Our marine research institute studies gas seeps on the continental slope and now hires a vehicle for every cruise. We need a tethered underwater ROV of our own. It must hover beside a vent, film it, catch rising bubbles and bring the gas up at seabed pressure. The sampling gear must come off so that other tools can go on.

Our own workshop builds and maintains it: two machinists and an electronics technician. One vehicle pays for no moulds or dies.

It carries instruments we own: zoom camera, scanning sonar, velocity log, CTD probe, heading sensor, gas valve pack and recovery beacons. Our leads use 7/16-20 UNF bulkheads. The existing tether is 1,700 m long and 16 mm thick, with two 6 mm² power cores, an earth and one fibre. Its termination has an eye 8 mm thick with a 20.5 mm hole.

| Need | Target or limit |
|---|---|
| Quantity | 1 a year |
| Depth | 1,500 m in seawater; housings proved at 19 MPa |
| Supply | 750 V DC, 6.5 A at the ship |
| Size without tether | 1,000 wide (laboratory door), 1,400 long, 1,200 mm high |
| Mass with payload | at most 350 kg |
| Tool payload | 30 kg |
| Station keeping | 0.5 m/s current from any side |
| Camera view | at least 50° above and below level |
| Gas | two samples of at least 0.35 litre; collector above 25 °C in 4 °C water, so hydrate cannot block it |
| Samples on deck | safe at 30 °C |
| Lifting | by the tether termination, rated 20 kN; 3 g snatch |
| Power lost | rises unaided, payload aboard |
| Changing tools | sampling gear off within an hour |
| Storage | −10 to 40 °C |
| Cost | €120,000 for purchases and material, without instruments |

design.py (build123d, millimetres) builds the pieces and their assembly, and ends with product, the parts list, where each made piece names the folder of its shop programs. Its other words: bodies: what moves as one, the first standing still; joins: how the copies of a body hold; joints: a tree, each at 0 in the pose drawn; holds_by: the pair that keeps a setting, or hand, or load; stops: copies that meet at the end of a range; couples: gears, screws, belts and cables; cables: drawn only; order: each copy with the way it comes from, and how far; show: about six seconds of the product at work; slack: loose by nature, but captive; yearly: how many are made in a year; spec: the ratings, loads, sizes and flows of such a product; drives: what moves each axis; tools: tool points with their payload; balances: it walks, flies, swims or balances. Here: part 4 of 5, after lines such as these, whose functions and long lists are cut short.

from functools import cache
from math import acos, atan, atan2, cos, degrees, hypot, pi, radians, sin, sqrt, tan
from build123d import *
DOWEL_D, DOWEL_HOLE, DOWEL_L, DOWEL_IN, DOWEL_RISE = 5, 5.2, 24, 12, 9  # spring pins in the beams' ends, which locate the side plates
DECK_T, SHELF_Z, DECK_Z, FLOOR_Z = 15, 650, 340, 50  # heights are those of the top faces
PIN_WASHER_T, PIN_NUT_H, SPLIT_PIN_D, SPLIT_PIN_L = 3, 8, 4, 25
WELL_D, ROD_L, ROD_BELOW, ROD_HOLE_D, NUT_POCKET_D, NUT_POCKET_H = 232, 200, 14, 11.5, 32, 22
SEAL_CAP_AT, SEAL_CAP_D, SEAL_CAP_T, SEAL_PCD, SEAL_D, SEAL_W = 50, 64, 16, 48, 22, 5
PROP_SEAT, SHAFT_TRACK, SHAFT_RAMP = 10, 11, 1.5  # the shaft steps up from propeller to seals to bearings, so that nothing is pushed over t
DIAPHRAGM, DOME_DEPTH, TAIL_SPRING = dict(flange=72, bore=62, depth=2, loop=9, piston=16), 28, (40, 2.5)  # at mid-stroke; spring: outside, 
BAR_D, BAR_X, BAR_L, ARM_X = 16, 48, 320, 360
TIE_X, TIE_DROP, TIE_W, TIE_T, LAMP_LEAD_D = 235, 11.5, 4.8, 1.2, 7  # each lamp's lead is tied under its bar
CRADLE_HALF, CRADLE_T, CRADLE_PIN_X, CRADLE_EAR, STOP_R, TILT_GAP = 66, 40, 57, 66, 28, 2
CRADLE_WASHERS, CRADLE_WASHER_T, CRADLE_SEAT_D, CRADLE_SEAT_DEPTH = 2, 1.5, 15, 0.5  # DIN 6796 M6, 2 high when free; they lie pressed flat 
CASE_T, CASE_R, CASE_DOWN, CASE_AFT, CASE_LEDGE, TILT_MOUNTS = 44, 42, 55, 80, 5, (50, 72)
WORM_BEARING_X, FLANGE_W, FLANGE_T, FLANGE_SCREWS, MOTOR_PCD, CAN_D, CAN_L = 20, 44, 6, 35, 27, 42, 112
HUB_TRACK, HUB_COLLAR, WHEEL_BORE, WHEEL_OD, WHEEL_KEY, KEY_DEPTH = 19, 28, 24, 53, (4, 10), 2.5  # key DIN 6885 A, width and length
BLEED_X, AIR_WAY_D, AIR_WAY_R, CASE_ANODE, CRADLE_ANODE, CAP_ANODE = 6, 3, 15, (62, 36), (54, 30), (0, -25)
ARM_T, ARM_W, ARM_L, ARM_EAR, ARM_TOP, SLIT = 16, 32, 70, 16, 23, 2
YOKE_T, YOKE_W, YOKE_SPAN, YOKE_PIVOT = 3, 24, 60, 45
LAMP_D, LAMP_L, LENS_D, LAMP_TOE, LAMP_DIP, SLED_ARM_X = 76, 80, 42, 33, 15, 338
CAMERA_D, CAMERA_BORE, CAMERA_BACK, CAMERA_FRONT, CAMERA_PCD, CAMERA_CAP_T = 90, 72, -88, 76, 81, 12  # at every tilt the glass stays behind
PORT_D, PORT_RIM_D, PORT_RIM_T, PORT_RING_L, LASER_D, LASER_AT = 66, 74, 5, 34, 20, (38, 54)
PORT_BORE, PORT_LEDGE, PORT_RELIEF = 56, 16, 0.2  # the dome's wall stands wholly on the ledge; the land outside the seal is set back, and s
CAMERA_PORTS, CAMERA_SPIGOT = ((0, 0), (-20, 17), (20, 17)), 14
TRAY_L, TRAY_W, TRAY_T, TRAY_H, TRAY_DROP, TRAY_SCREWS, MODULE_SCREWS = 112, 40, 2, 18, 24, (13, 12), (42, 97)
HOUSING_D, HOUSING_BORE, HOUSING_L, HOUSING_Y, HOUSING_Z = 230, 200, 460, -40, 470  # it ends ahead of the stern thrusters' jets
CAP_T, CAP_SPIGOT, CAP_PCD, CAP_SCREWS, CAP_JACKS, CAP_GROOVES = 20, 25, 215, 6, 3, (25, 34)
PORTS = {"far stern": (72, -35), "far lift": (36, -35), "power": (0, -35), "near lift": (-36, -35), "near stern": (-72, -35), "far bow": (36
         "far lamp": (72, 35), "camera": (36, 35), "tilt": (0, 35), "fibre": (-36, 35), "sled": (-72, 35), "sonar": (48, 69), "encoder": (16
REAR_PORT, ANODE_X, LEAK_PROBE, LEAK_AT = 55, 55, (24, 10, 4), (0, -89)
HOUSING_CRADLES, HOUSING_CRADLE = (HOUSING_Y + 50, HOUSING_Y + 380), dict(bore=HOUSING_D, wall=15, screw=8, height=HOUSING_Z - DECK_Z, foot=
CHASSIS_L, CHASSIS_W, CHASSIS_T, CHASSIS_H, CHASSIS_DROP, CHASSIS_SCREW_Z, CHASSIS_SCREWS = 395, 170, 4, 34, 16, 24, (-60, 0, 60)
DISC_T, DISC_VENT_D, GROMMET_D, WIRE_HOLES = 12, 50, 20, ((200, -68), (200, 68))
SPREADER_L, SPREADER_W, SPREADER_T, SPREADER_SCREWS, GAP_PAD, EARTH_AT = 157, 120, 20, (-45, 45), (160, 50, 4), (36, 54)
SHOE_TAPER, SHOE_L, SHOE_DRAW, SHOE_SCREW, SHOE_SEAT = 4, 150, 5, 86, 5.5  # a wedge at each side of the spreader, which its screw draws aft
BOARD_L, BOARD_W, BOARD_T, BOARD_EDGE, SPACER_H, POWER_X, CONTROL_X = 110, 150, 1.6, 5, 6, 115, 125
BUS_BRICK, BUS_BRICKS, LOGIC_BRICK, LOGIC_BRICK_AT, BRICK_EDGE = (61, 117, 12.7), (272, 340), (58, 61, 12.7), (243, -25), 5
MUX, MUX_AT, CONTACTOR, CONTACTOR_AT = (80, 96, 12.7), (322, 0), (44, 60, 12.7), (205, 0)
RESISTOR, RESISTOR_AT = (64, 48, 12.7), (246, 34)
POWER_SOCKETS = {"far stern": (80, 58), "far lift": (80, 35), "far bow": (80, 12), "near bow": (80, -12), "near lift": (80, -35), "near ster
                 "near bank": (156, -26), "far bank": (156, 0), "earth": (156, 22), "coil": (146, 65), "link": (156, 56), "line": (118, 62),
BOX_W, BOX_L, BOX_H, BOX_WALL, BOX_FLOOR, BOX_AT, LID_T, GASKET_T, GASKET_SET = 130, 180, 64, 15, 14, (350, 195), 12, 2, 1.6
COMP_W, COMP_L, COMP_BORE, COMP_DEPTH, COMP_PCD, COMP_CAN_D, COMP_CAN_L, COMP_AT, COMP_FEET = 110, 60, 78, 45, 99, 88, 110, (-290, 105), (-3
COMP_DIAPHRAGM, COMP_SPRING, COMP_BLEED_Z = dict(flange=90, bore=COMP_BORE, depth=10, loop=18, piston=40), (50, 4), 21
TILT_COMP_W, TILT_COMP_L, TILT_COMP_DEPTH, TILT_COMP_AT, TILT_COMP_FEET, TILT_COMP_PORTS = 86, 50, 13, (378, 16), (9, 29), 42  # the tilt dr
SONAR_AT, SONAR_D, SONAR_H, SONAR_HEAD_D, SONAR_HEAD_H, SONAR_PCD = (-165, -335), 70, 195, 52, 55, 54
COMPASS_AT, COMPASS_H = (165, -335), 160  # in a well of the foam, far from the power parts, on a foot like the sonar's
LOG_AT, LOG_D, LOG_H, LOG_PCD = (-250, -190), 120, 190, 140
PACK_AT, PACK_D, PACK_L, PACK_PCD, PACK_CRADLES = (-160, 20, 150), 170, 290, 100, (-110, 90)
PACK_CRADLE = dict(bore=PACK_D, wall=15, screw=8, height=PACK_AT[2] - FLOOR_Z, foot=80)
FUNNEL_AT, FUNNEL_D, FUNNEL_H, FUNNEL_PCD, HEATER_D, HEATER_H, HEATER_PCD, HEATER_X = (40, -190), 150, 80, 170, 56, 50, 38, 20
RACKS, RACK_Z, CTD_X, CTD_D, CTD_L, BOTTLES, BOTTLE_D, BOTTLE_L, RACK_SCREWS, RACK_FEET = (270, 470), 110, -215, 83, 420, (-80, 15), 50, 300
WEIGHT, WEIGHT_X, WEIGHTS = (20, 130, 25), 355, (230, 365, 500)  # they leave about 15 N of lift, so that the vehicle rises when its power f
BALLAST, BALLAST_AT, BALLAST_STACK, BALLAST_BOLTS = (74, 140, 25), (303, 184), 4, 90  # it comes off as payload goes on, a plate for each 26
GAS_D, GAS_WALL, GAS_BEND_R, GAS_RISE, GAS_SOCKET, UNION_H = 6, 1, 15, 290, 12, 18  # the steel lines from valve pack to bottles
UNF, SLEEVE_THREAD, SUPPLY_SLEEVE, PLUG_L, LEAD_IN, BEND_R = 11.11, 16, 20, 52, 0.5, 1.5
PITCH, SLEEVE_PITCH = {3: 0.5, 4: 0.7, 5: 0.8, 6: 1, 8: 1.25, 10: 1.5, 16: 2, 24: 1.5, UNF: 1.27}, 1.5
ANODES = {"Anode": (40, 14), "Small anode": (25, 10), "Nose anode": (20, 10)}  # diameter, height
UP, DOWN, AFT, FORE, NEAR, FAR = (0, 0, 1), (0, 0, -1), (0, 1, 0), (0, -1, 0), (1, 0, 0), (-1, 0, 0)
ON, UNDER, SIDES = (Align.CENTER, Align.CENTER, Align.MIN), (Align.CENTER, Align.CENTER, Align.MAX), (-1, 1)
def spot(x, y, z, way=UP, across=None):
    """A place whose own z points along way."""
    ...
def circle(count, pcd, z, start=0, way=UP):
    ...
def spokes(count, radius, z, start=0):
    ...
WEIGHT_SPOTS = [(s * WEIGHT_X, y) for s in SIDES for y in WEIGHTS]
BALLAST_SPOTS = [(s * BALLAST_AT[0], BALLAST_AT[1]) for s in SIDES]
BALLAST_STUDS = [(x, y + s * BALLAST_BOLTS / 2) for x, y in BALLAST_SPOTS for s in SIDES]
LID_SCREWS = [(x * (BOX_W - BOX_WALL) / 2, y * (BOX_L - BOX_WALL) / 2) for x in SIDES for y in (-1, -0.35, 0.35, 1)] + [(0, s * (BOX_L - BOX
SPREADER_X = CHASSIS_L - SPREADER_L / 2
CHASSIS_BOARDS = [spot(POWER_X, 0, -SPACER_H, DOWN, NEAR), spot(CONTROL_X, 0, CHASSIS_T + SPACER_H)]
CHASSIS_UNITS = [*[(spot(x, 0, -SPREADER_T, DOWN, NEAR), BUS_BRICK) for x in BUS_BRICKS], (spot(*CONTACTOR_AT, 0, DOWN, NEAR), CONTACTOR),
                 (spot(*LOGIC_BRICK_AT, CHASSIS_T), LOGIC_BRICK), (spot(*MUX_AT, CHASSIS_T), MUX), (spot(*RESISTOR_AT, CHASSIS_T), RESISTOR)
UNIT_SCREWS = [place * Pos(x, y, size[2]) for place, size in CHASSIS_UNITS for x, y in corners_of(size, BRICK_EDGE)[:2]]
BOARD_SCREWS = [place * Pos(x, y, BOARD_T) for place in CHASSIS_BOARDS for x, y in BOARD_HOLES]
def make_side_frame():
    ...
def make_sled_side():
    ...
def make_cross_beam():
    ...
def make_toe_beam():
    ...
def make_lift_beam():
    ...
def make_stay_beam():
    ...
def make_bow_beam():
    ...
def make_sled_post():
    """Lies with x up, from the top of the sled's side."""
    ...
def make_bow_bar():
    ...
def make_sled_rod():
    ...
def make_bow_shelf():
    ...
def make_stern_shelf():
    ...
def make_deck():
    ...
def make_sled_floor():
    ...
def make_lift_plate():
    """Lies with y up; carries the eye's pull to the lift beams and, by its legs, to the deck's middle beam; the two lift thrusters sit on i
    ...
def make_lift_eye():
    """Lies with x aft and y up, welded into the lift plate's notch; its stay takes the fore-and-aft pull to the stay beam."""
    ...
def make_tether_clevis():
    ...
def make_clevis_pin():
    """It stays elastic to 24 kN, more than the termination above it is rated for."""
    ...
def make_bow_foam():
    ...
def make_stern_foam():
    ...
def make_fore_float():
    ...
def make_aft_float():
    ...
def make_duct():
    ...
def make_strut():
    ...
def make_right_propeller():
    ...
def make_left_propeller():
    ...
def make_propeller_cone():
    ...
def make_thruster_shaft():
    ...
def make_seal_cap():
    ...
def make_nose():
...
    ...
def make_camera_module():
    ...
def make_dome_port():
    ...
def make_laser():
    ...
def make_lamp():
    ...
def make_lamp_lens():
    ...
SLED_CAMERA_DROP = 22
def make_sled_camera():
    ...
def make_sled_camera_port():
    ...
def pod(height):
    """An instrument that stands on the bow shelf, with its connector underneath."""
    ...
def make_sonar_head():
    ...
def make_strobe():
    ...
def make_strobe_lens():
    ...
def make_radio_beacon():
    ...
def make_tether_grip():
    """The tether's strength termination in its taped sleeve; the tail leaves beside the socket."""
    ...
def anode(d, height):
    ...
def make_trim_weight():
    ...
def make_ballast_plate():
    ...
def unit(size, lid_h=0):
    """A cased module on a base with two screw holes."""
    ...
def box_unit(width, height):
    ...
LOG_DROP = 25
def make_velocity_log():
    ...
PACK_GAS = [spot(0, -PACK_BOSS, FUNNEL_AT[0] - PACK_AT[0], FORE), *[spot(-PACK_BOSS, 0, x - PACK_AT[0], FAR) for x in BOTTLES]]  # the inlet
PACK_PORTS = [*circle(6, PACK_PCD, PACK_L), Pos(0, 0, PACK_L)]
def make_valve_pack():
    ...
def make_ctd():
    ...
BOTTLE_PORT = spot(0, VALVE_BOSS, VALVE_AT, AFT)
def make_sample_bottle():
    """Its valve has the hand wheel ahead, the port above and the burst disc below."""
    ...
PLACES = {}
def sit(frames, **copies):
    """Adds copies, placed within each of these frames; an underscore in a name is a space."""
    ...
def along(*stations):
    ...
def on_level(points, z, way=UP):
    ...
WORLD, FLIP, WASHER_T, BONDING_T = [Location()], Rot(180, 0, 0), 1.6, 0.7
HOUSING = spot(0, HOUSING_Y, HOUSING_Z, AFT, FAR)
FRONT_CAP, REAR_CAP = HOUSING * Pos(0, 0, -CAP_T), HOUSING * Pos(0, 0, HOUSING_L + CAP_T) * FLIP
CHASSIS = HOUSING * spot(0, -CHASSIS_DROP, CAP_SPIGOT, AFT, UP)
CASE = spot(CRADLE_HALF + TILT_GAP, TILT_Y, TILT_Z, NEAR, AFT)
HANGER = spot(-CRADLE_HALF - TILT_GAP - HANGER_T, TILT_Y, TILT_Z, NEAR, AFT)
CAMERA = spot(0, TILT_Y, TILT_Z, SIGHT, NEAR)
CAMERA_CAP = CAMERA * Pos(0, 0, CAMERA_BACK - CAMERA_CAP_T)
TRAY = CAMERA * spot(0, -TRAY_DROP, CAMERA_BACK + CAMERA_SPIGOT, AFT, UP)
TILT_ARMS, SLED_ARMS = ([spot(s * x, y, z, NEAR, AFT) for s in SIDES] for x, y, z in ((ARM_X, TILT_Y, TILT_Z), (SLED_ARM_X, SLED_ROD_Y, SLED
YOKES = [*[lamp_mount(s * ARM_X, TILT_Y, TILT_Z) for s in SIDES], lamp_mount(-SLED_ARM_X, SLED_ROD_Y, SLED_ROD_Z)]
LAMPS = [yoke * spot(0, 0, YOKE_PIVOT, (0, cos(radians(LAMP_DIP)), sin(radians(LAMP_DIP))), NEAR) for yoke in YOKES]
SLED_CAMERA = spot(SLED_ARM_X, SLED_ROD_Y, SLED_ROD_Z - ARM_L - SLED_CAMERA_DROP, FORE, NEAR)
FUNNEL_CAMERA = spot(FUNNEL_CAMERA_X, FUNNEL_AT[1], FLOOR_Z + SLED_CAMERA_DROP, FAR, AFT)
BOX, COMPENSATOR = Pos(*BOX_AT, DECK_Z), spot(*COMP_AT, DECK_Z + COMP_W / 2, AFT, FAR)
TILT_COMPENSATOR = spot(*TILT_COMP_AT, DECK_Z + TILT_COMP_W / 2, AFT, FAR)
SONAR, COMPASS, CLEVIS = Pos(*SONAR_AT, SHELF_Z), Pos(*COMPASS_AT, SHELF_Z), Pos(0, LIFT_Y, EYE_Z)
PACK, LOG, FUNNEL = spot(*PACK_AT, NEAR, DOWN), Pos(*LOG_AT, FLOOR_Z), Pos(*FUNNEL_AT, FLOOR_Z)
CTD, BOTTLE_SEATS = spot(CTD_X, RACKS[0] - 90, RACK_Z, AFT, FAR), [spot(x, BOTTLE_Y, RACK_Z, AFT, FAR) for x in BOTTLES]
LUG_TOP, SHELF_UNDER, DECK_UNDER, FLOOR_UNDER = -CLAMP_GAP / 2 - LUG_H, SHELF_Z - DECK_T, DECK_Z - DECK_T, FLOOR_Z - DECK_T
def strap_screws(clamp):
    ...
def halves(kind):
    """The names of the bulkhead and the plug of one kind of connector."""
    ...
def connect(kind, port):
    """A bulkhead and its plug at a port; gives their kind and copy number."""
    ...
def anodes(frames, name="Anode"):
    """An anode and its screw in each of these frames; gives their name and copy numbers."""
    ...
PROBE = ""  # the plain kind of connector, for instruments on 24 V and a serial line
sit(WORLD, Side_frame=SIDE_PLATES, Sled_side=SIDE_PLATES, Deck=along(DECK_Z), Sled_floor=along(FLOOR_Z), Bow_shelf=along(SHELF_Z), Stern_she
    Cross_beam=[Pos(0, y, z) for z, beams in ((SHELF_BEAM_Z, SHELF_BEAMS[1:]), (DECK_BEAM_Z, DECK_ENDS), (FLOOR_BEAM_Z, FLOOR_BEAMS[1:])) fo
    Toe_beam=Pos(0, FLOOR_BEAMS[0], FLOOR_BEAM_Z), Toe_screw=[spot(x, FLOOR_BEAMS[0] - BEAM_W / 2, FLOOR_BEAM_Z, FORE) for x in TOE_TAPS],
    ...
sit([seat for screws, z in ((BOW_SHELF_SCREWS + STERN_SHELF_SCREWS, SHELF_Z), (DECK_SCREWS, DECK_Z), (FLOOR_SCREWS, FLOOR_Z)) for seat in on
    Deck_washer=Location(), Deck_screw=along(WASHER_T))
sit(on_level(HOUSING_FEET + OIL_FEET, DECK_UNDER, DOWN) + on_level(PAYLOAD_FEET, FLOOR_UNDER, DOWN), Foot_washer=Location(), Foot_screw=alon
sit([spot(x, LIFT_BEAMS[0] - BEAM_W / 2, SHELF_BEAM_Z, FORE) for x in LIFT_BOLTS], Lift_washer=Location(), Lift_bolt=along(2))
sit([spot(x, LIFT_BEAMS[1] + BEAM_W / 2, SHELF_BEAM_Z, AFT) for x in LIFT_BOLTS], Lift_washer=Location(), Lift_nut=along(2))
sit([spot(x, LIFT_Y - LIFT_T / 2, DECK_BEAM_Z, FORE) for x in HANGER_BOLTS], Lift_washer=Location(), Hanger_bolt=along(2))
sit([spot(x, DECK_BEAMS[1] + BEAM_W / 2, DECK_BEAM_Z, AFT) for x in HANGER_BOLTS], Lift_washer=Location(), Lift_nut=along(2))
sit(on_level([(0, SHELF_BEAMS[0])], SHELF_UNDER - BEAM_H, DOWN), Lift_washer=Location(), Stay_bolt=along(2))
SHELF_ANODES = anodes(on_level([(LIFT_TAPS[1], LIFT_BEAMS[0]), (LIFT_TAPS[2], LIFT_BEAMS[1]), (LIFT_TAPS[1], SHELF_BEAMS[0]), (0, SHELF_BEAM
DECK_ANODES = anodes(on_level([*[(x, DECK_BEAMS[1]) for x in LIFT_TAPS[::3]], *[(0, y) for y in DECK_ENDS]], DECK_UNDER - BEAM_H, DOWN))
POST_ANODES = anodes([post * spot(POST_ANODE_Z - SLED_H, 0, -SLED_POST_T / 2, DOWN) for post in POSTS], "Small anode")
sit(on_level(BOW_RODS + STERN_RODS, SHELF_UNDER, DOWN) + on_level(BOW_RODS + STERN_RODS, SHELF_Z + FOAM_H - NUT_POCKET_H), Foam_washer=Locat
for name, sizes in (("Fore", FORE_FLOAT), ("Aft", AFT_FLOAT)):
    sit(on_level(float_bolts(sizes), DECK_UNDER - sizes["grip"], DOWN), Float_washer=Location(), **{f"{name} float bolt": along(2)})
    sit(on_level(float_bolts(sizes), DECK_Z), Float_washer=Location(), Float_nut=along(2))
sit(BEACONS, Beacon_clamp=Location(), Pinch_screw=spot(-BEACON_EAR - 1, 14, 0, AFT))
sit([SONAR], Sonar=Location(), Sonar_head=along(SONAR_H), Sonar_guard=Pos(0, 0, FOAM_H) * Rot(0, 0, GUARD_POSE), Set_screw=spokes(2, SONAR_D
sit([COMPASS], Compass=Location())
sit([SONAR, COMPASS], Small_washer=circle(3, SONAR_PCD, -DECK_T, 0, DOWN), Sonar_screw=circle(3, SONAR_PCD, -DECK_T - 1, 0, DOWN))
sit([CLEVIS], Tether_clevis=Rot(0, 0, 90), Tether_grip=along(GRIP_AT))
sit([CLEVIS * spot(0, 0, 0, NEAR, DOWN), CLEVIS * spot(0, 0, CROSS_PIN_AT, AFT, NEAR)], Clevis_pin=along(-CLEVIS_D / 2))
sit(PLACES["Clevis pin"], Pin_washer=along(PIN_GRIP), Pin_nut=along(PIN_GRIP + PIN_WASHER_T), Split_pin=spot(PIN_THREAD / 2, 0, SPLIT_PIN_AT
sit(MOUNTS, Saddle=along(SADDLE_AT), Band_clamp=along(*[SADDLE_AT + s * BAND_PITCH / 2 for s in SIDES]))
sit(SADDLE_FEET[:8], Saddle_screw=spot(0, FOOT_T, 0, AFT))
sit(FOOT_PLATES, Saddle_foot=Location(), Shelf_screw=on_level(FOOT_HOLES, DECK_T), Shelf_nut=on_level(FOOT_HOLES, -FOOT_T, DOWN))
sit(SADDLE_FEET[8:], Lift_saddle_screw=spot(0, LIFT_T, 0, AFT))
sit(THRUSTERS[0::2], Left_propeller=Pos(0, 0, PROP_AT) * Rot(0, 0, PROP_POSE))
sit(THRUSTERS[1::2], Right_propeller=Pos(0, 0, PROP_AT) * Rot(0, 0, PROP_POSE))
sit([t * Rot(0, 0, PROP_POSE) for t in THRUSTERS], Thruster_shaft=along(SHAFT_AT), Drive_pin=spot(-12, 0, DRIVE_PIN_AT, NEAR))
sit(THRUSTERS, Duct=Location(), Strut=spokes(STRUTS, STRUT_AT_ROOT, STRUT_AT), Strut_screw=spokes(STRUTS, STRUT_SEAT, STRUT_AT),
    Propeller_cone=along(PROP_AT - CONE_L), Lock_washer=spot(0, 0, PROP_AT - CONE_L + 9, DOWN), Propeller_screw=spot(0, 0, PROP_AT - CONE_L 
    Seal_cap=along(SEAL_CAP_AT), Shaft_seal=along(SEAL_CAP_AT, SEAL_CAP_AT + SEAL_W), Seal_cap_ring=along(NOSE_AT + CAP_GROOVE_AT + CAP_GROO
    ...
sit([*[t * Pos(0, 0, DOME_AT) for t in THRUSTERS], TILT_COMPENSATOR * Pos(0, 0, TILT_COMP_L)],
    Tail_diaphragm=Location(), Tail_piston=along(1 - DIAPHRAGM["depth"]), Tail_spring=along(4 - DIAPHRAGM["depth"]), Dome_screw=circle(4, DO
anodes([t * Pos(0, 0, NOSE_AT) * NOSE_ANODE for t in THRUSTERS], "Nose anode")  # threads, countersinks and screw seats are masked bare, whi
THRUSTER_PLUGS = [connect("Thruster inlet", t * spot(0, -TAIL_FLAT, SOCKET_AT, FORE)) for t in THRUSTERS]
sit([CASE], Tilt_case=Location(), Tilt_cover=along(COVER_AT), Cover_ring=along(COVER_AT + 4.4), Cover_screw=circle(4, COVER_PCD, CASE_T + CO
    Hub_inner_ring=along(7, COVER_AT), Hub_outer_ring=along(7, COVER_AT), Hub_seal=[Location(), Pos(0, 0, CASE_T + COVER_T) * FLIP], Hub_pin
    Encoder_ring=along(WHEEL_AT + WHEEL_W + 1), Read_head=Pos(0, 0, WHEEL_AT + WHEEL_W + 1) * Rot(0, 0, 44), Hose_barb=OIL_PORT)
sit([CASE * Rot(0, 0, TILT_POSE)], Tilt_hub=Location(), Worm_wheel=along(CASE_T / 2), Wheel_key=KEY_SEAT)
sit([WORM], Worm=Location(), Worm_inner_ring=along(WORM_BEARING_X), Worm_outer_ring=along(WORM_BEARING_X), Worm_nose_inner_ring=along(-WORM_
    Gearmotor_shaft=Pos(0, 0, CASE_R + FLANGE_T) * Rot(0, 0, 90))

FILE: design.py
sit([CASE * MOTOR_FACE], Motor_flange=Location(), Flange_ring=along(0.4, FLANGE_T - 0.4), Gearmotor=along(FLANGE_T), Motor_screw=circle(2, MOTOR_PCD, 0, 0, DOWN), Motor_can=along(FLANGE_T), Can_screw=on_level(FLANGE_HOLES, 2 * FLANGE_T))
sit([HANGER], Tilt_hanger=Location(), Tilt_bush=Location())
sit([CAMERA], Camera_cradle=Location(), Tilt_bar=[spot(s * BAR_X, 0, 0, (s, 0, 0), UP) for s in SIDES], Bar_pin=[Pos(s * CRADLE_PIN_X, 0, -CRADLE_T / 2) for s in SIDES], Stop_pin=spot(12 - CRADLE_HALF, STOP_R, 0, FAR),
    Cable_tie=[spot(s * TIE_X, 0, 0, NEAR, DOWN) for s in SIDES], Laser=[Pos(s * LASER_AT[0], LASER_AT[1]) for s in SIDES], Set_screw=[spot(s * LASER_AT[0], LASER_AT[1] + LASER_D / 2 + 7.95, 0, AFT) for s in SIDES],
    Camera_housing=along(CAMERA_BACK), Dome_port=along(CAMERA_FRONT), Port_seal=along(CAMERA_FRONT - 0.55), Port_ring=along(CAMERA_FRONT - PORT_RELIEF), Camera_screw=circle(4, CAMERA_PCD, CAMERA_FRONT - PORT_RELIEF + 12, 45))
sit([CAMERA * CRADLE_SEAT], Cradle_washer=along(*[k * CRADLE_WASHER_T for k in range(CRADLE_WASHERS)]), Cradle_screw=along(CRADLE_WASHERS * CRADLE_WASHER_T))
sit([CAMERA_CAP], Camera_cap=Location(), Camera_cap_ring=along(CAMERA_CAP_T + 6.8), Camera_screw=circle(4, CAMERA_PCD, 0, 45, DOWN), Tray_screw=on_level(TRAY_HOLES, CAMERA_CAP_T + CAMERA_SPIGOT + TRAY_T))
sit([TRAY], Camera_tray=Location(), Camera_module=along(TRAY_T), Tray_screw=[spot(x, 0, 0, DOWN) for x in MODULE_SCREWS])
sit(TILT_ARMS, Lamp_arm=Location())
sit(SLED_ARMS, Sled_arm=Location())
sit(TILT_ARMS + SLED_ARMS, Pinch_screw=spot(ARM_W / 2, ARM_EAR, 0, NEAR))
sit(YOKES, Lamp_yoke=Location(), Yoke_screw=along(YOKE_T), Lamp_screw=[spot(s * (YOKE_SPAN / 2 + YOKE_T), 0, YOKE_PIVOT, (s, 0, 0)) for s in SIDES])
sit(LAMPS, Lamp=Location(), Lamp_lens=along(LAMP_L - 39))
sit([SLED_CAMERA, FUNNEL_CAMERA], Sled_camera=Location(), Sled_camera_port=along(46))
TILT_PLUGS = [connect("Lamp", CASE * MOTOR_FACE * Pos(0, 0, FLANGE_T + CAN_L)), connect("Encoder", CASE * ENCODER_PORT)]
CAMERA_PLUGS = [connect(kind, CAMERA_CAP * spot(x, y, 0, DOWN)) for kind, (x, y) in zip(("Camera", "Laser", "Laser"), CAMERA_PORTS)]
POD_PLUGS = [connect(PROBE, place * FLIP) for place in (SONAR, COMPASS)]
CASE_ANODES = anodes([CASE * Pos(*CASE_ANODE, CASE_T)], "Small anode")
CAMERA_ANODES = anodes([CAMERA * spot(*CRADLE_ANODE, -CRADLE_T / 2, DOWN), CAMERA_CAP * spot(*CAP_ANODE, 0, DOWN)], "Small anode")

# Main housing
sit([HOUSING], Housing_tube=Location())
sit([HOUSING * Pos(0, 0, CAP_SPIGOT + CHASSIS_L)], Heat_disc=Location(), Gap_pad=along(DISC_T), Spreader_screw=on_level(SPREADER_HOLES, DISC_T), Shoe_screw=on_level(SHOE_HOLES, SHOE_SEAT))
sit([CHASSIS * spot(*EARTH_AT, 0, DOWN, AFT)], Toothed_washer=Location(), Earth_lug=along(0.8), Earth_screw=along(1.6))
sit([FRONT_CAP, REAR_CAP], Cap_ring=along(*[z + 2.4 for z in CAP_GROOVES]), Bonding_washer=circle(CAP_SCREWS, CAP_PCD, 0, 0, DOWN), Cap_screw=circle(CAP_SCREWS, CAP_PCD, -BONDING_T, 0, DOWN))
sit([FRONT_CAP], Front_cap=Location(), Depth_sensor=spot(*PORTS["depth"], 0, DOWN), Leak_probe=Pos(*LEAK_AT, CAP_L))
sit([REAR_CAP], Rear_cap=Location(), Relief_valve=spot(0, -REAR_PORT, 0, DOWN), Vent_plug=spot(0, REAR_PORT, 0, DOWN))
FRONT_ANODES, REAR_ANODES = (anodes([cap * seat for seat in CAP_ANODE_SEATS]) for cap in (FRONT_CAP, REAR_CAP))  # the caps' screws and their toothed washers bond the tube to them
sit([CHASSIS], Chassis=Location(), Heat_spreader=Pos(SPREADER_X, 0), Far_shoe=Pos(SPREADER_X, 0), Near_shoe=Pos(SPREADER_X, 0), Grommet=on_level(WIRE_HOLES, 0), Chassis_screw=[spot(x, y, CHASSIS_SCREW_Z, way) for x, way in ((CHASSIS_T, NEAR), (CHASSIS_L - CHASSIS_T, FAR)) for y in CHASSIS_SCREWS],
    Power_board=CHASSIS_BOARDS[0], Control_board=CHASSIS_BOARDS[1], Board_screw=BOARD_SCREWS, Board_spacer=[p * Pos(0, 0, -BOARD_T - SPACER_H) for p in BOARD_SCREWS], Module_screw=UNIT_SCREWS,
    Bus_converter=[place for place, _ in CHASSIS_UNITS[:2]], Contactor=CHASSIS_UNITS[2][0], Logic_converter=CHASSIS_UNITS[3][0], Fibre_multiplexer=CHASSIS_UNITS[4][0], Brake_resistor=CHASSIS_UNITS[5][0])
sit([spot(0, y, HOUSING_Z, AFT, NEAR) for y in HOUSING_CRADLES], Housing_cradle=Location(), Housing_strap=Location(), Strap_screw=strap_screws(HOUSING_CRADLE))
PORT_KINDS = {"power": "Supply inlet", "fibre": "Fibre", "camera": "Camera", "encoder": "Encoder", **dict.fromkeys(("sonar", "compass", "sled"), PROBE), **dict.fromkeys(("far lamp", "near lamp", "tilt"), "Lamp"),
              **{name: "Thruster outlet" for name in PORTS if name in POWER_SOCKETS}}
HOUSING_PLUGS = {name: connect(kind, FRONT_CAP * spot(*PORTS[name], 0, DOWN)) for name, kind in PORT_KINDS.items()}

# Two oil circuits that share nothing: the junction box with its compensator, and the tilt drive with its own. Each has a fill valve, and a bleed screw at both ends
sit([BOX], Junction_box=Location(), Box_gasket=along(BOX_H), Box_lid=along(BOX_H + GASKET_SET), Small_washer=on_level(LID_SCREWS, BOX_H + GASKET_SET + LID_T),
    Lid_screw=on_level(LID_SCREWS, BOX_H + GASKET_SET + LID_T + 1), Fill_valve=BOX_FILL_PORT, Bleed_screw=along(BOX_H + GASKET_SET + LID_T), Penetrator=BOX_TETHER_PORT, Hose_barb=BOX_HOSE_PORT,
    Terminal_block=Pos(*BOX_UNITS[0], BOX_FLOOR), Splice_tray=Pos(*BOX_UNITS[1], BOX_FLOOR), Box_screw=[Pos(x + s * 25, y, BOX_FLOOR + 6) for x, y in BOX_UNITS for s in SIDES])
sit([COMPENSATOR], Compensator_body=Location(), Hose_barb=FLIP, Compensator_diaphragm=along(COMP_L), Compensator_piston=along(COMP_L - COMP_DIAPHRAGM["depth"] + 1), Compensator_spring=along(COMP_L - COMP_DIAPHRAGM["depth"] + 4),
    Bleed_screw=COMP_BLEED_PORT, Compensator_can=along(COMP_L), Compensator_screw=circle(6, COMP_PCD, COMP_L + 10))
sit([TILT_COMPENSATOR], Tilt_compensator=Location(), Hose_barb=FLIP, Bleed_screw=TILT_COMP_BLEED, Fill_valve=TILT_COMP_FILL, Compensator_cap=along(TILT_COMP_L))
BOX_PLUGS = [connect(kind, BOX * port) for kind, port in zip(("Supply outlet", "Fibre"), BOX_SOCKET_PORTS)]

# Sled payload
sit([spot(x, *PACK_AT[1:], NEAR, FORE) for x in PACK_CRADLES], Pack_cradle=Location(), Pack_strap=Location(), Strap_screw=strap_screws(PACK_CRADLE))
sit([spot(0, y, RACK_Z, AFT, NEAR) for y in RACKS], Rack=Location(), Rack_strap=Location(), Strap_screw=[spot(x, LUG_TOP, 0, FORE) for x in RACK_SCREWS])
sit(WORLD, Valve_pack=PACK, Velocity_log=LOG, CTD=CTD, Sample_bottle=BOTTLE_SEATS, Trim_weight=on_level(WEIGHT_SPOTS, FLOOR_Z), Weight_screw=on_level(WEIGHT_SPOTS, FLOOR_Z + WEIGHT[2]))
sit(on_level(BALLAST_SPOTS, FLOOR_Z), Ballast_plate=along(*[k * BALLAST[2] for k in range(BALLAST_STACK)]))
sit(on_level(BALLAST_STUDS, FLOOR_UNDER, DOWN), Ballast_washer=Location(), Ballast_bolt=along(2))
sit(on_level(BALLAST_STUDS, FLOOR_Z + BALLAST_STACK * BALLAST[2]), Ballast_washer=Location(), Ballast_nut=along(2))
sit([LOG], Floor_screw=circle(4, LOG_PCD, 8, 45))
sit([FUNNEL], Funnel=Location(), Floor_screw=circle(4, FUNNEL_PCD, 6, 45), Heater_block=along(FUNNEL_H), Gas_ring=along(FUNNEL_H + 0.55), Heater_screw=circle(3, HEATER_PCD, FUNNEL_H - 6, 60, DOWN), Gas_union=along(FUNNEL_H + HEATER_H),
    Cartridge_heater=Pos(HEATER_X, 0, FUNNEL_H + HEATER_H - 40), Heater_jacket=along(FUNNEL_H), Set_screw=spokes(2, HEATER_D / 2 + 8, FUNNEL_H + HEATER_H / 2, 90))
# A sample comes up at 151 bar and reaches about 185 at 30 C: pack, lines and bottles hold it, and each bottle's burst disc opens at 196
sit(WORLD, Gas_union=[PACK * port for port in PACK_GAS] + [seat * BOTTLE_PORT for seat in BOTTLE_SEATS], Gas_line=[Pos(x, PACK_AT[1], GAS_RISE) for x in BOTTLES])
PACK_PLUGS = [connect(kind, PACK * port) for kind, port in zip(("Lamp", PROBE, PROBE, PROBE, "Lamp", PROBE, PROBE), PACK_PORTS)]
PROBE_PLUGS = [connect(PROBE, port) for port in (LOG * Pos(0, 0, LOG_H - LOG_DROP), CTD * FLIP)]


def placed(name, piece):
    return [place * piece for place in PLACES[name]]


if __name__ == "__main__":
    assembly = Compound(children=[
        *placed("Side frame", make_side_frame()),  # Side frame
        *placed("Sled side", make_sled_side()),  # Sled side
        *placed("Cross beam", make_cross_beam()),  # Cross beam
        *placed("Toe beam", make_toe_beam()),  # Toe beam
        *placed("Lift beam", make_lift_beam()),  # Lift beam
        *placed("Stay beam", make_stay_beam()),  # Stay beam
        *placed("Bow beam", make_bow_beam()),  # Bow beam
        *placed("Sled post", make_sled_post()),  # Sled post
        *placed("Bow bar", make_bow_bar()),  # Bow bar
        *placed("Sled rod", make_sled_rod()),  # Sled rod
        *placed("Deck", make_deck()),  # Deck
        *placed("Sled floor", make_sled_floor()),  # Sled floor
        *placed("Bow shelf", make_bow_shelf()),  # Bow shelf
        *placed("Stern shelf", make_stern_shelf()),  # Stern shelf
        *placed("Lift plate", make_lift_plate()),  # Lift plate
        *placed("Lift eye", make_lift_eye()),  # Lift eye
        *placed("Bow foam", make_bow_foam()),  # Bow foam
        *placed("Stern foam", make_stern_foam()),  # Stern foam
        *placed("Tether clevis", make_tether_clevis()),  # Tether clevis
        *placed("Clevis pin", make_clevis_pin()),  # Clevis pin
        *placed("Beacon clamp", make_beacon_clamp()),  # Beacon clamp
        *placed("Sonar guard", make_sonar_guard()),  # Sonar guard
        *placed("Duct", make_duct()),  # Duct
        *placed("Strut", make_strut()),  # Strut
        *placed("Left propeller", make_left_propeller()),  # Left propeller
        *placed("Right propeller", make_right_propeller()),  # Right propeller
        *placed("Propeller cone", make_propeller_cone()),  # Propeller cone
        *placed("Thruster shaft", make_thruster_shaft()),  # Thruster shaft
        *placed("Seal cap", make_seal_cap()),  # Seal cap
        *placed("Nose", make_nose()),  # Nose
        *placed("Motor tube", make_motor_tube()),  # Motor tube
        *placed("Tail", make_tail()),  # Tail
        *placed("Tail dome", make_tail_dome()),  # Tail dome
        *placed("Tail piston", make_tail_piston()),  # Tail piston
        *placed("Tail spring", make_tail_spring()),  # Tail spring
        *placed("Driver board", make_driver_board()),  # Driver board
        *placed("Saddle", make_saddle()),  # Saddle
        *placed("Saddle foot", make_saddle_foot()),  # Saddle foot
        *placed("Tilt case", make_tilt_case()),  # Tilt case
        *placed("Tilt cover", make_tilt_cover()),  # Tilt cover
        *placed("Tilt hub", make_tilt_hub()),  # Tilt hub
        *placed("Worm", make_worm()),  # Worm
        *placed("Motor flange", make_motor_flange()),  # Motor flange
        *placed("Motor can", make_motor_can()),  # Motor can
        *placed("Tilt hanger", make_tilt_hanger()),  # Tilt hanger
        *placed("Tilt bush", make_tilt_bush()),  # Tilt bush
        *placed("Tilt bar", make_tilt_bar()),  # Tilt bar
        *placed("Camera cradle", make_camera_cradle()),  # Camera cradle
        *placed("Camera housing", make_camera_housing()),  # Camera housing
        *placed("Port ring", make_port_ring()),  # Port ring
        *placed("Camera cap", make_camera_cap()),  # Camera cap
        *placed("Camera tray", make_camera_tray()),  # Camera tray
        *placed("Lamp arm", make_lamp_arm()),  # Lamp arm
        *placed("Sled arm", make_sled_arm()),  # Sled arm
        *placed("Lamp yoke", make_lamp_yoke()),  # Lamp yoke
        *placed("Housing tube", make_housing_tube()),  # Housing tube
        *placed("Front cap", make_front_cap()),  # Front cap
        *placed("Rear cap", make_rear_cap()),  # Rear cap
        *placed("Chassis", make_chassis()),  # Chassis
        *placed("Heat disc", make_heat_disc()),  # Heat disc
        *placed("Heat spreader", make_heat_spreader()),  # Heat spreader
        *placed("Power board", make_power_board()),  # Power board
        *placed("Control board", make_control_board()),  # Control board
        *placed("Housing cradle", make_housing_cradle()),  # Housing cradle
        *placed("Housing strap", make_housing_strap()),  # Housing strap
        *placed("Junction box", make_junction_box()),  # Junction box
        *placed("Box lid", make_box_lid()),  # Box lid
        *placed("Box gasket", make_box_gasket()),  # Box gasket
        *placed("Compensator body", make_compensator_body()),  # Compensator body
        *placed("Compensator can", make_compensator_can()),  # Compensator can
        *placed("Compensator piston", make_compensator_piston()),  # Compensator piston
        *placed("Compensator spring", make_compensator_spring()),  # Compensator spring
        *placed("Pack cradle", make_pack_cradle()),  # Pack cradle
        *placed("Pack strap", make_pack_strap()),  # Pack strap
        *placed("Rack", make_rack()),  # Rack
        *placed("Rack strap", make_rack_strap()),  # Rack strap
        *placed("Funnel", make_funnel()),  # Funnel
        *placed("Heater block", make_heater_block()),  # Heater block
        *placed("Heater jacket", make_heater_jacket()),  # Heater jacket
        *placed("Gas line", make_gas_line()),  # Gas line
        *placed("Fore float", make_fore_float()),  # Fore float
        *placed("Aft float", make_aft_float()),  # Aft float
        *placed("Piston stop", make_piston_stop()),  # Piston stop
        *placed("Far shoe", make_far_shoe()),  # Far shoe
        *placed("Near shoe", make_near_shoe()),  # Near shoe
        *placed("Tilt compensator", make_tilt_compensator()),  # Tilt compensator
        *placed("Compensator cap", make_compensator_cap()),  # Compensator cap
        *placed("Stator", make_stator()),  # Stator
        *placed("Rotor", make_rotor()),  # Rotor
        *placed("Worm wheel", make_worm_wheel()),  # Worm wheel
        *placed("Wheel key", make_wheel_key()),  # Wheel key
        *placed("Wave washer", make_wave_washer()),  # Wave washer
        *placed("Grommet", make_grommet()),  # Grommet
        *placed("Bulkhead", make_bulkhead()),  # Bulkhead
        *placed("Plug", make_plug()),  # Plug
        *placed("Supply outlet bulkhead", make_bulkhead(SUPPLY_SLEEVE)),  # Supply outlet bulkhead
        *placed("Supply outlet plug", make_plug(SUPPLY_SLEEVE)),  # Supply outlet plug
        *placed("Supply inlet bulkhead", make_bulkhead(SUPPLY_SLEEVE)),  # Supply inlet bulkhead
        *placed("Supply inlet plug", make_plug(SUPPLY_SLEEVE)),  # Supply inlet plug
        *placed("Thruster outlet bulkhead", make_bulkhead()),  # Thruster outlet bulkhead
        *placed("Thruster outlet plug", make_plug()),  # Thruster outlet plug
        *placed("Thruster inlet bulkhead", make_bulkhead()),  # Thruster inlet bulkhead
        *placed("Thruster inlet plug", make_plug()),  # Thruster inlet plug
        *placed("Lamp bulkhead", make_bulkhead()),  # Lamp bulkhead
        *placed("Lamp plug", make_plug()),  # Lamp plug
        *placed("Camera bulkhead", make_bulkhead()),  # Camera bulkhead
        *placed("Camera plug", make_plug()),  # Camera plug
        *placed("Laser bulkhead", make_bulkhead()),  # Laser bulkhead
        *placed("Laser plug", make_plug()),  # Laser plug
        *placed("Encoder bulkhead", make_bulkhead()),  # Encoder bulkhead
        *placed("Encoder plug", make_plug()),  # Encoder plug
        *placed("Fill valve", make_fill_valve()),  # Fill valve
        *placed("Bleed screw", make_fill_valve()),  # Bleed screw

        *placed("Nose bleed screw", make_nose_bleed_screw()),  # Nose bleed screw
        *placed("Band clamp", make_band_clamp()),  # Band clamp
        *placed("Relief valve", make_relief_valve()),  # Relief valve
        *placed("Leak probe", pad(LEAK_PROBE)),  # Leak probe
        *placed("Gap pad", pad(GAP_PAD)),  # Gap pad
        *placed("Earth lug", make_earth_lug()),  # Earth lug
        *placed("Depth sensor", make_depth_sensor()),  # Depth sensor
        *placed("Vent plug", make_vent_plug()),  # Vent plug
        *placed("Hose barb", make_hose_barb()),  # Hose barb
        *placed("Gas union", make_gas_union()),  # Gas union
        *placed("Penetrator", make_penetrator()),  # Penetrator
        *placed("Inline connector", make_inline_connector()),  # Inline connector
        *placed("Gearmotor", make_gearmotor()),  # Gearmotor
        *placed("Gearmotor shaft", make_gearmotor_shaft()),  # Gearmotor shaft
        *placed("Read head", make_read_head()),  # Read head
        *placed("Camera module", make_camera_module()),  # Camera module
        *placed("Dome port", make_dome_port()),  # Dome port
        *placed("Laser", make_laser()),  # Laser
        *placed("Lamp", make_lamp()),  # Lamp
        *placed("Lamp lens", make_lamp_lens()),  # Lamp lens
        *placed("Sled camera", make_sled_camera()),  # Sled camera
        *placed("Sled camera port", make_sled_camera_port()),  # Sled camera port
        *placed("Sonar", pod(SONAR_H)),  # Sonar
        *placed("Sonar head", make_sonar_head()),  # Sonar head
        *placed("Strobe", make_strobe()),  # Strobe
        *placed("Strobe lens", make_strobe_lens()),  # Strobe lens
        *placed("Radio beacon", make_radio_beacon()),  # Radio beacon
        *placed("Tether grip", make_tether_grip()),  # Tether grip
        *placed("Anode", anode(*ANODES["Anode"])),  # Anode
        *placed("Small anode", anode(*ANODES["Small anode"])),  # Small anode
        *placed("Nose anode", anode(*ANODES["Nose anode"])),  # Nose anode
        *placed("Ballast plate", make_ballast_plate()),  # Ballast plate
        *placed("Trim weight", make_trim_weight()),  # Trim weight
        *placed("Velocity log", make_velocity_log()),  # Velocity log
        *placed("Valve pack", make_valve_pack()),  # Valve pack
        *placed("CTD", make_ctd()),  # CTD
        *placed("Sample bottle", make_sample_bottle()),  # Sample bottle
        *placed("Connector clip", make_p_clip()),  # Connector clip
        *placed("Cable tie", make_cable_tie()),  # Cable tie
        *placed("Bus converter", unit(BUS_BRICK)),  # Bus converter
        *placed("Contactor", unit(CONTACTOR, 28)),  # Contactor
        *placed("Logic converter", unit(LOGIC_BRICK)),  # Logic converter
        *placed("Fibre multiplexer", unit(MUX, 6)),  # Fibre multiplexer
        *placed("Brake resistor", unit(RESISTOR)),  # Brake resistor
        *placed("Compass", pod(COMPASS_H)),  # Compass
        *placed("Terminal block", box_unit(26, 26)),  # Terminal block
        *placed("Splice tray", box_unit(40, 14)),  # Splice tray
        *placed("Cartridge heater", pin(9.95, 50)),  # Cartridge heater
        *placed("Encoder ring", ring(23.65, 40, 4)),  # Encoder ring
        *placed("Tail diaphragm", diaphragm(DIAPHRAGM)),  # Tail diaphragm
        *placed("Compensator diaphragm", diaphragm(COMP_DIAPHRAGM)),  # Compensator diaphragm
        *placed("Shaft seal", lip_seal(SHAFT_TRACK, SEAL_D, SEAL_W)),  # Shaft seal
        *placed("Hub seal", lip_seal(HUB_TRACK, 30, 5)),  # Hub seal
        *placed("Fibre bulkhead", make_bulkhead()),  # Fibre bulkhead
        *placed("Fibre plug", make_plug()),  # Fibre plug
        *placed("Drive pin", spring_pin(4, 24)),  # Drive pin
        *placed("Hub pin", spring_pin(5, 20)),  # Hub pin
        *placed("Bar pin", spring_pin(5, 40)),  # Bar pin
        *placed("Stop pin", spring_pin(6, 28)),  # Stop pin
        *placed("Dowel", spring_pin(DOWEL_D, DOWEL_L)),  # Dowel
        *placed("Toothed washer", ring(4.3, 8, 0.8)),  # Toothed washer
        *placed("Lock washer", ring(6.5, 10.8, 2.2)),  # Lock washer
        *placed("Cradle washer", ring(6.4, 14, CRADLE_WASHER_T)),  # Cradle washer
        *placed("Foot washer", ring(8.4, 16, WASHER_T)),  # Foot washer
        *placed("Small washer", ring(5.3, 10, 1)),  # Small washer
        *placed("Lift washer", ring(10.5, 20, 2)),  # Lift washer
        *placed("Shaft clip", make_circlip()),  # Shaft clip
        *placed("Pin washer", ring(17, 30, PIN_WASHER_T)),  # Pin washer
        *placed("Pin nut", make_pin_nut()),  # Pin nut
        *placed("Split pin", make_split_pin()),  # Split pin
        *placed("Bonding washer", ring(6.4, 11, BONDING_T)),  # Bonding washer
        *placed("Deck washer", ring(6.4, 18, WASHER_T)),  # Deck washer
        *placed("Float washer", ring(8.4, 24, 2)),  # Float washer
        *placed("Ballast washer", ring(8.4, 24, 2)),  # Ballast washer
        *placed("Board spacer", ring(3.2, 6, SPACER_H)),  # Board spacer
        *placed("Foam rod", threaded_rod(8, ROD_L)),  # Foam rod
        *placed("Foam washer", ring(8.4, 24, 2)),  # Foam washer
        *placed("Frame washer", ring(8.4, 16, WASHER_T)),  # Frame washer
        *placed("Side washer", ring(6.4, 12, WASHER_T)),  # Side washer
        *placed("Sled bolt washer", ring(10.5, 20, 2)),  # Sled bolt washer
        *placed("Thrust inner ring", inner_ring(6001)),  # Thrust inner ring
        *placed("Thrust outer ring", outer_ring(6001)),  # Thrust outer ring
        *placed("Tail inner ring", inner_ring(6000)),  # Tail inner ring
        *placed("Tail outer ring", outer_ring(6000)),  # Tail outer ring
        *placed("Hub inner ring", inner_ring(6804)),  # Hub inner ring
        *placed("Hub outer ring", outer_ring(6804)),  # Hub outer ring
        *placed("Worm inner ring", inner_ring(6800)),  # Worm inner ring
        *placed("Worm outer ring", outer_ring(6800)),  # Worm outer ring
        *placed("Worm nose inner ring", inner_ring(688)),  # Worm nose inner ring
        *placed("Worm nose outer ring", outer_ring(688)),  # Worm nose outer ring
        *placed("Seal cap ring", o_ring(25.12, 1.78)),  # Seal cap ring
        *placed("Tube ring", o_ring(71.12, 2.62)),  # Tube ring
        *placed("Cover ring", o_ring(54, 2)),  # Cover ring
        *placed("Flange ring", o_ring(35.5, 1.5)),  # Flange ring
        *placed("Port seal", o_ring(67, 2)),  # Port seal
        *placed("Camera cap ring", o_ring(67.95, 2.62)),  # Camera cap ring
        *placed("Cap ring", o_ring(194, 3.5)),  # Cap ring
        *placed("Gas ring", o_ring(46, 2)),  # Gas ring
        *placed("Foam nut", lock_nut(8)),  # Foam nut
        *placed("Float nut", lock_nut(8)),  # Float nut
        *placed("Ballast nut", lock_nut(8)),  # Ballast nut
        *placed("Fore float bolt", hex_bolt(8, 80)),  # Fore float bolt
        *placed("Aft float bolt", hex_bolt(8, 100)),  # Aft float bolt
        *placed("Ballast bolt", hex_bolt(8, 130)),  # Ballast bolt
        *placed("Frame screw", button_screw(8, 40)),  # Frame screw
        *placed("Sled bolt", button_screw(10, 40)),  # Sled bolt
        *placed("Side screw", button_screw(6, 35)),  # Side screw
        *placed("Deck screw", button_screw(6, 25)),  # Deck screw
        *placed("Tilt screw", sunk_screw(6, 30)),  # Tilt screw
        *placed("Toe screw", button_screw(6, 12)),  # Toe screw
        *placed("Foot screw", button_screw(8, 35)),  # Foot screw
        *placed("Lift bolt", hex_bolt(10, 110)),  # Lift bolt
        *placed("Hanger bolt", hex_bolt(10, 70)),  # Hanger bolt
        *placed("Stay bolt", hex_bolt(10, 50)),  # Stay bolt
        *placed("Lift nut", lock_nut(10)),  # Lift nut
        *placed("Clip screw", button_screw(5, 30)),  # Clip screw
        *placed("Clip nut", lock_nut(5)),  # Clip nut
        *placed("Pinch screw", cap_screw(5, 25)),  # Pinch screw
        *placed("Sonar screw", button_screw(5, 25)),  # Sonar screw
        *placed("Set screw", set_screw(4, 8)),  # Set screw
        *placed("Saddle screw", sunk_screw(8, 30)),  # Saddle screw
        *placed("Shelf screw", sunk_screw(8, 40)),  # Shelf screw
        *placed("Shelf nut", lock_nut(8)),  # Shelf nut
        *placed("Lift saddle screw", cap_screw(8, 25)),  # Lift saddle screw
        *placed("Strut screw", cap_screw(5, 80)),  # Strut screw
        *placed("Propeller screw", cap_screw(6, 20)),  # Propeller screw
        *placed("Seal cap screw", cap_screw(5, 10)),  # Seal cap screw
        *placed("Tube screw", sunk_screw(4, 10)),  # Tube screw
        *placed("Board screw", cap_screw(3, 12)),  # Board screw
        *placed("Dome screw", cap_screw(3, 16)),  # Dome screw
        *placed("Cover screw", button_screw(4, 14)),  # Cover screw
        *placed("Motor screw", sunk_screw(3, 10)),  # Motor screw
        *placed("Can screw", cap_screw(3, 18)),  # Can screw
        *placed("Cradle screw", cap_screw(6, 40)),  # Cradle screw
        *placed("Camera screw", cap_screw(4, 20)),  # Camera screw
        *placed("Tray screw", button_screw(3, 6)),  # Tray screw
        *placed("Yoke screw", button_screw(6, 14)),  # Yoke screw
        *placed("Lamp screw", button_screw(5, 10)),  # Lamp screw
        *placed("Cap screw", cap_screw(6, 35)),  # Cap screw
        *placed("Anode screw", cap_screw(6, 25)),  # Anode screw
        *placed("Small anode screw", cap_screw(6, 20)),  # Small anode screw
        *placed("Nose anode screw", cap_screw(6, 20)),  # Nose anode screw
        *placed("Shoe screw", cap_screw(6, 30)),  # Shoe screw
        *placed("Chassis screw", cap_screw(5, 14)),  # Chassis screw
        *placed("Spreader screw", sunk_screw(6, 25)),  # Spreader screw
        *placed("Earth screw", button_screw(4, 6)),  # Earth screw
        *placed("Module screw", cap_screw(3, 16)),  # Module screw
        *placed("Strap screw", cap_screw(8, 35)),  # Strap screw
        *placed("Lid screw", button_screw(5, 25)),  # Lid screw
        *placed("Box screw", cap_screw(3, 12)),  # Box screw
        *placed("Compensator screw", cap_screw(4, 20)),  # Compensator screw
        *placed("Weight screw", button_screw(6, 40)),  # Weight screw
        *placed("Floor screw", cap_screw(6, 20)),  # Floor screw
        *placed("Heater screw", cap_screw(4, 14)),  # Heater screw
    ])


# ---- The product
def made(material, finish, *names):
    return {name: {"folder": name.lower().replace(" ", "_"), "material": material, "finish": finish} for name in names}


def steel(size):
    return {"bought": size, "material": "stainless steel 316", "finish": "stainless steel"}


def black_steel(size):
    return {"bought": size, "material": "stainless steel 316", "finish": "dark grey paint"}


def nitrile(size):
    return {"bought": size, "material": "rubber NBR", "finish": "black rubber"}


def bought(name, material, finish, grams, *threads):
    return {"bought": name, "material": material, "finish": finish, "grams": grams, **({"threads": list(threads)} if threads else {})}


def point(place, x=0, y=0, z=0):
    return [round(v, 3) for v in (place * Pos(x, y, z)).position]


def heading(place, way=UP):
    return [round(v, 6) for v in (place * Pos(*way)).position - place.position]


def thread(d, length, place=Location(), male=False, pitch=None):
    """A thread that runs down from the origin of place."""
    return {"male": male, "d": d, "pitch": pitch or PITCH[d], "from": point(place), "to": point(place, z=-length)}


def connector(kind, contacts, mating=None, sleeve=SLEEVE_THREAD):
    """A bulkhead and its cable plug."""
    bulkhead, plug = halves(kind)
    return {bulkhead: bought(f"subsea bulkhead connector, {contacts}, keyed, 7/16-20, with O-ring", STAINLESS, "stainless steel", 28 if sleeve == SLEEVE_THREAD else 45, thread(UNF, 10, male=True), thread(sleeve, 12, Pos(0, 0, 18), True, SLEEVE_PITCH)),
            plug: bought(f"subsea cable plug, {mating or contacts}, keyed, with locking sleeve", "PA6", BLACK_PLASTIC, 16 if sleeve == SLEEVE_THREAD else 22, thread(sleeve, 10, Pos(0, 0, 18), pitch=SLEEVE_PITCH))}


ALLOY, STAINLESS, ACETAL, BLACK, BLACK_PLASTIC = "aluminium 6061-T6", "stainless steel 316", "acetal (POM)", "#17181a anodised", "black plastic"
PIECES = {
    **made("PP", BLACK_PLASTIC, "Side frame", "Sled side", "Deck", "Sled floor", "Bow shelf", "Stern shelf"),
    **made("foam", "#e0b515 paint", "Bow foam", "Stern foam"),
    **made("foam", "black paint", "Fore float", "Aft float"),
    **made(ALLOY, BLACK, "Cross beam", "Toe beam", "Lift beam", "Stay beam", "Bow beam", "Sled post", "Strut", "Propeller cone", "Seal cap", "Nose", "Motor tube", "Tail", "Tail dome", "Saddle", "Saddle foot", "Tilt case", "Tilt cover", "Motor flange", "Motor can",
           "Tilt hanger", "Camera cradle", "Port ring", "Camera cap", "Lamp arm", "Sled arm", "Housing tube", "Front cap", "Rear cap", "Heater block"),
    **made(ALLOY, "aluminium", "Bow bar", "Camera housing", "Heat disc", "Heat spreader", "Far shoe", "Near shoe"),
    **made("aluminium 5052-H32", "aluminium", "Chassis", "Camera tray"),
    **made(STAINLESS, "stainless steel", "Sled rod", "Lift plate", "Lift eye", "Tether clevis", "Clevis pin", "Thruster shaft", "Tilt hub", "Tilt bar", "Gas line"),
    **made(STAINLESS, "black paint", "Lamp yoke"),
    **made("stainless steel 304", "stainless steel", "Tail spring", "Compensator spring"),
    **made("alloy steel 42CrMo4", "steel", "Worm"),
    **made(ACETAL, BLACK_PLASTIC, "Beacon clamp", "Housing cradle", "Housing strap", "Junction box", "Compensator body", "Compensator can", "Pack cradle", "Pack strap", "Rack", "Rack strap", "Tilt bush", "Heater jacket", "Tilt compensator", "Compensator cap"),
    **made(ACETAL, "white plastic", "Sonar guard", "Tail piston", "Compensator piston", "Piston stop"),
    **made("PA6", "#1f66b0 plastic", "Duct"),
    **made("PA12", BLACK_PLASTIC, "Left propeller", "Right propeller"),
    **made("acrylic", "clear", "Box lid", "Funnel"),
    **made("rubber NBR", "black rubber", "Box gasket"),
    **made("FR4", "green", "Driver board", "Power board", "Control board"),
    "Stator": bought("frameless brushless motor 76 x 46, 10 poles, 300 V 550 W, with Hall sensors and thermistor", "steel", "copper", 930),
    "Rotor": bought("frameless brushless motor 76 x 46, 10 poles, 300 V 550 W, with Hall sensors and thermistor", "steel", "steel", 490),
    "Gearmotor": bought("DC gear motor 32 mm for running in oil, 24 V 15 W, 33:1, shaft with two flats, 150 mm lead with plug", "steel", "steel", 280, *[thread(3, 6, p) for p in circle(2, MOTOR_PCD, 0, 0, DOWN)]),
    "Gearmotor shaft": bought("DC gear motor 32 mm for running in oil, 24 V 15 W, 33:1, shaft with two flats, 150 mm lead with plug", "steel", "steel", 5),
    "Worm wheel": bought("throated bronze worm wheel, module 1, 50 teeth, right hand, for a single-start worm of 16, bore 24 with keyway", "phosphor bronze", "bronze", 140),
    "Wheel key": bought("DIN 6885 A parallel key 4 x 4 x 10", STAINLESS, "stainless steel", 1),
    "Wave washer": {**bought("bearing preload wave washer 20 x 25 x 0.3", "spring steel", "steel", 0.5), "flexible": True},
    "Encoder ring": bought("magnet ring 40 mm for an absolute encoder", "steel", "dark grey paint", 22),
    "Read head": bought("absolute magnetic encoder read head 5 V", "PA6", "green plastic", 2),
    # Each voltage has its own number of contacts, so that no plug fits a port of another; the side that gives power has the sockets, and shows no live pin
    **connector("Supply outlet", "4 sockets, 1000 V 15 A", "4 pins, 1000 V 15 A", SUPPLY_SLEEVE),
    **connector("Supply inlet", "4 pins, one earthing its shell, 1000 V 15 A", "4 sockets, 1000 V 15 A", SUPPLY_SLEEVE),
    **connector("Thruster outlet", "8 sockets, one earthing its shell, 600 V 10 A", "8 pins, 600 V 10 A"),
    **connector("Thruster inlet", "8 pins, one earthing its shell, 600 V 10 A", "8 sockets, 600 V 10 A"),
    **connector(PROBE, "6 contacts for 24 V, serial line and video, 10 A"),
    **connector("Lamp", "2 contacts for 24 V, 10 A"),
    **connector("Camera", "10 contacts for 12 V, video, serial line and lasers"),
    **connector("Laser", "3 contacts for 12 V"),
    **connector("Encoder", "5 contacts for 5 V and data"),
    **connector("Fibre", "optical, one single-mode fibre"),
    "Inline connector": bought("wet-mate inline connector pair, 6 pins, with locking sleeves", "PA6", "#a8382e plastic", 55),
    "Connector clip": bought("P-clip 26 mm", "PA6", BLACK_PLASTIC, 2),
    "Cable tie": bought("cable tie 4.8 x 120", "PA6", BLACK_PLASTIC, 0.7),
    "Penetrator": bought("electro-optical cable penetrator M24 x 1.5 with O-ring", STAINLESS, "stainless steel", 150, thread(24, 10, male=True)),
    "Fill valve": bought("flush self-sealing oil fill valve M8 with O-ring", STAINLESS, "stainless steel", 6, thread(8, 10, male=True)),
    "Bleed screw": bought("bleed screw M8 with O-ring", STAINLESS, "stainless steel", 6, thread(8, 10, male=True)),
    "Nose bleed screw": bought("bleed screw M4 with O-ring under its head", STAINLESS, "stainless steel", 1.5, thread(4, 8, male=True)),
    "Band clamp": {**bought("worm-drive band clamp 80 to 100 x 12", STAINLESS, "stainless steel", 30), "flexible": True},
    "Relief valve": bought("subsea pressure relief valve, opens outward at 0.7 bar, 7/16-20, with O-ring", STAINLESS, "stainless steel", 45, thread(UNF, 10, male=True)),
    "Leak probe": bought("self-adhesive leak probe with lead and plug", "PA6", "blue plastic", 1),
    "Vent plug": bought("vacuum test plug 7/16-20 with O-ring", STAINLESS, "stainless steel", 22, thread(UNF, 10, male=True)),
    "Depth sensor": bought("digital pressure sensor 200 bar, 24 bit, I2C, 5 V, 7/16-20, with O-ring", STAINLESS, "stainless steel", 80, thread(UNF, 10, male=True)),
    "Hose barb": bought("hose barb M10 with O-ring and clamping ferrule", STAINLESS, "stainless steel", 60, thread(10, 10, male=True)),
    "Gas union": bought("twin-ferrule compression union for 6 mm tube, M10 with O-ring, 400 bar", STAINLESS, "stainless steel", 20, thread(10, 10, male=True)),
    "Camera module": bought("HD zoom block camera 12 V 4 W, with serial control", "ABS", "dark grey plastic", 260, *[thread(3, 6, spot(x, 0, 0, DOWN)) for x in MODULE_SCREWS]),
    "Dome port": bought("flanged glass dome port 66 mm", "glass", "clear", 85),
    "Laser": bought("subsea scaling laser 12 V 5 mW with moulded lead", ALLOY, "aluminium", 90),
    "Lamp": bought("subsea LED lamp 24 V 50 W, 5000 lm, with moulded lead", ALLOY, BLACK, 420, *[thread(5, 10, spot(s * YOKE_SPAN / 2, 0, 0, (s, 0, 0))) for s in SIDES]),
    "Lamp lens": bought("subsea LED lamp 24 V 50 W, 5000 lm, with moulded lead", "glass", "white plastic", 17),
    "Sled camera": bought("subsea bullet camera 24 V 2 W with moulded lead", ALLOY, BLACK, 210, thread(6, 10, spot(0, SLED_CAMERA_DROP + 10, 0, AFT), True)),
    "Sled camera port": bought("subsea bullet camera 24 V 2 W with moulded lead", "glass", "clear", 3),
    "Sonar": bought("scanning sonar 24 V 5 W", ALLOY, BLACK, 1300, thread(UNF, 12, FLIP), *[thread(5, 12, p) for p in circle(3, SONAR_PCD, 0, 0, DOWN)]),
    "Sonar head": bought("scanning sonar 24 V 5 W", "PA6", "#7a2a1e plastic", 140),
    "Strobe": bought("self-contained xenon recovery strobe", ALLOY, "aluminium", 300),
    "Strobe lens": bought("self-contained xenon recovery strobe", "glass", "clear", 80),
    "Radio beacon": bought("self-contained VHF recovery beacon with aerial", ALLOY, BLACK, 260),
    "Tether grip": bought("tether strength termination with sleeve, 20 kN, with eye", "PA6", "#1c1c1c plastic", 2100),
    "Anode": bought("zinc anode 40 mm", "zinc", "zinc", 105),
    "Small anode": bought("zinc anode 25 mm", "zinc", "zinc", 27),
    "Nose anode": bought("zinc anode 20 mm", "zinc", "zinc", 16),
    "Ballast plate": bought("coated lead ballast plate 2.9 kg", "lead", "black paint", 2900),
    "Trim weight": bought("coated lead trim weight 0.7 kg", "lead", "#a8382e paint", 700),
    "Velocity log": bought("Doppler velocity log 24 V 3 W", ALLOY, BLACK, 3000, thread(UNF, 12, Pos(0, 0, LOG_H - LOG_DROP))),
    "Valve pack": bought("oil-filled, self-compensated solenoid valve pack, 316 gas manifold for 207 bar, with serial hub, fused outlets and video switch, 24 V", ACETAL, BLACK_PLASTIC, 8000,
                         *[thread(UNF, 12, p) for p in PACK_PORTS], *[thread(10, 12, p) for p in PACK_GAS]),
    "CTD": bought("CTD probe 24 V 3 W", "titanium grade 2", "dark grey paint", 2700, thread(UNF, 12, FLIP)),
    "Sample bottle": bought("gas sample cylinder 400 ml, 207 bar, with hand valve and burst disc for 196 bar", STAINLESS, "dark grey paint", 1300, thread(10, 12, BOTTLE_PORT)),
    "Cartridge heater": bought("sealed cartridge heater 24 V 60 W with thermostat and thermal fuse", STAINLESS, "stainless steel", 22),
    "Bus converter": bought("DC bus converter, 500 to 800 V in, 300 V out, 2 kW, isolated, with input fuse and precharge", ALLOY, "aluminium", 230),
    "Logic converter": bought("DC converter, 500 to 800 V in, 24 V out, 300 W, isolated, with input fuse", ALLOY, "aluminium", 110),
    "Contactor": bought("DC contactor 900 V 50 A, coil 24 V", "PA6", BLACK_PLASTIC, 130),
    "Brake resistor": bought("flat aluminium-housed braking resistor 22 ohm 100 W, 1000 V, for pulses of 500 J", ALLOY, "aluminium", 95),
    "Fibre multiplexer": bought("fibre multiplexer for two video channels, Ethernet and four serial lines, 12 V 8 W", ALLOY, "aluminium", 200),
    "Compass": bought("subsea heading sensor with three-axis compass and gyros, RS-485, 24 V 1 W", ALLOY, BLACK, 850, thread(UNF, 12, FLIP), *[thread(5, 12, p) for p in circle(3, SONAR_PCD, 0, 0, DOWN)]),
    "Terminal block": bought("terminal block, 3 ways for 6 mm2, 1000 V 41 A", "PA6", "grey plastic", 45),
    "Splice tray": bought("fibre splice tray", "ABS", "white plastic", 25),
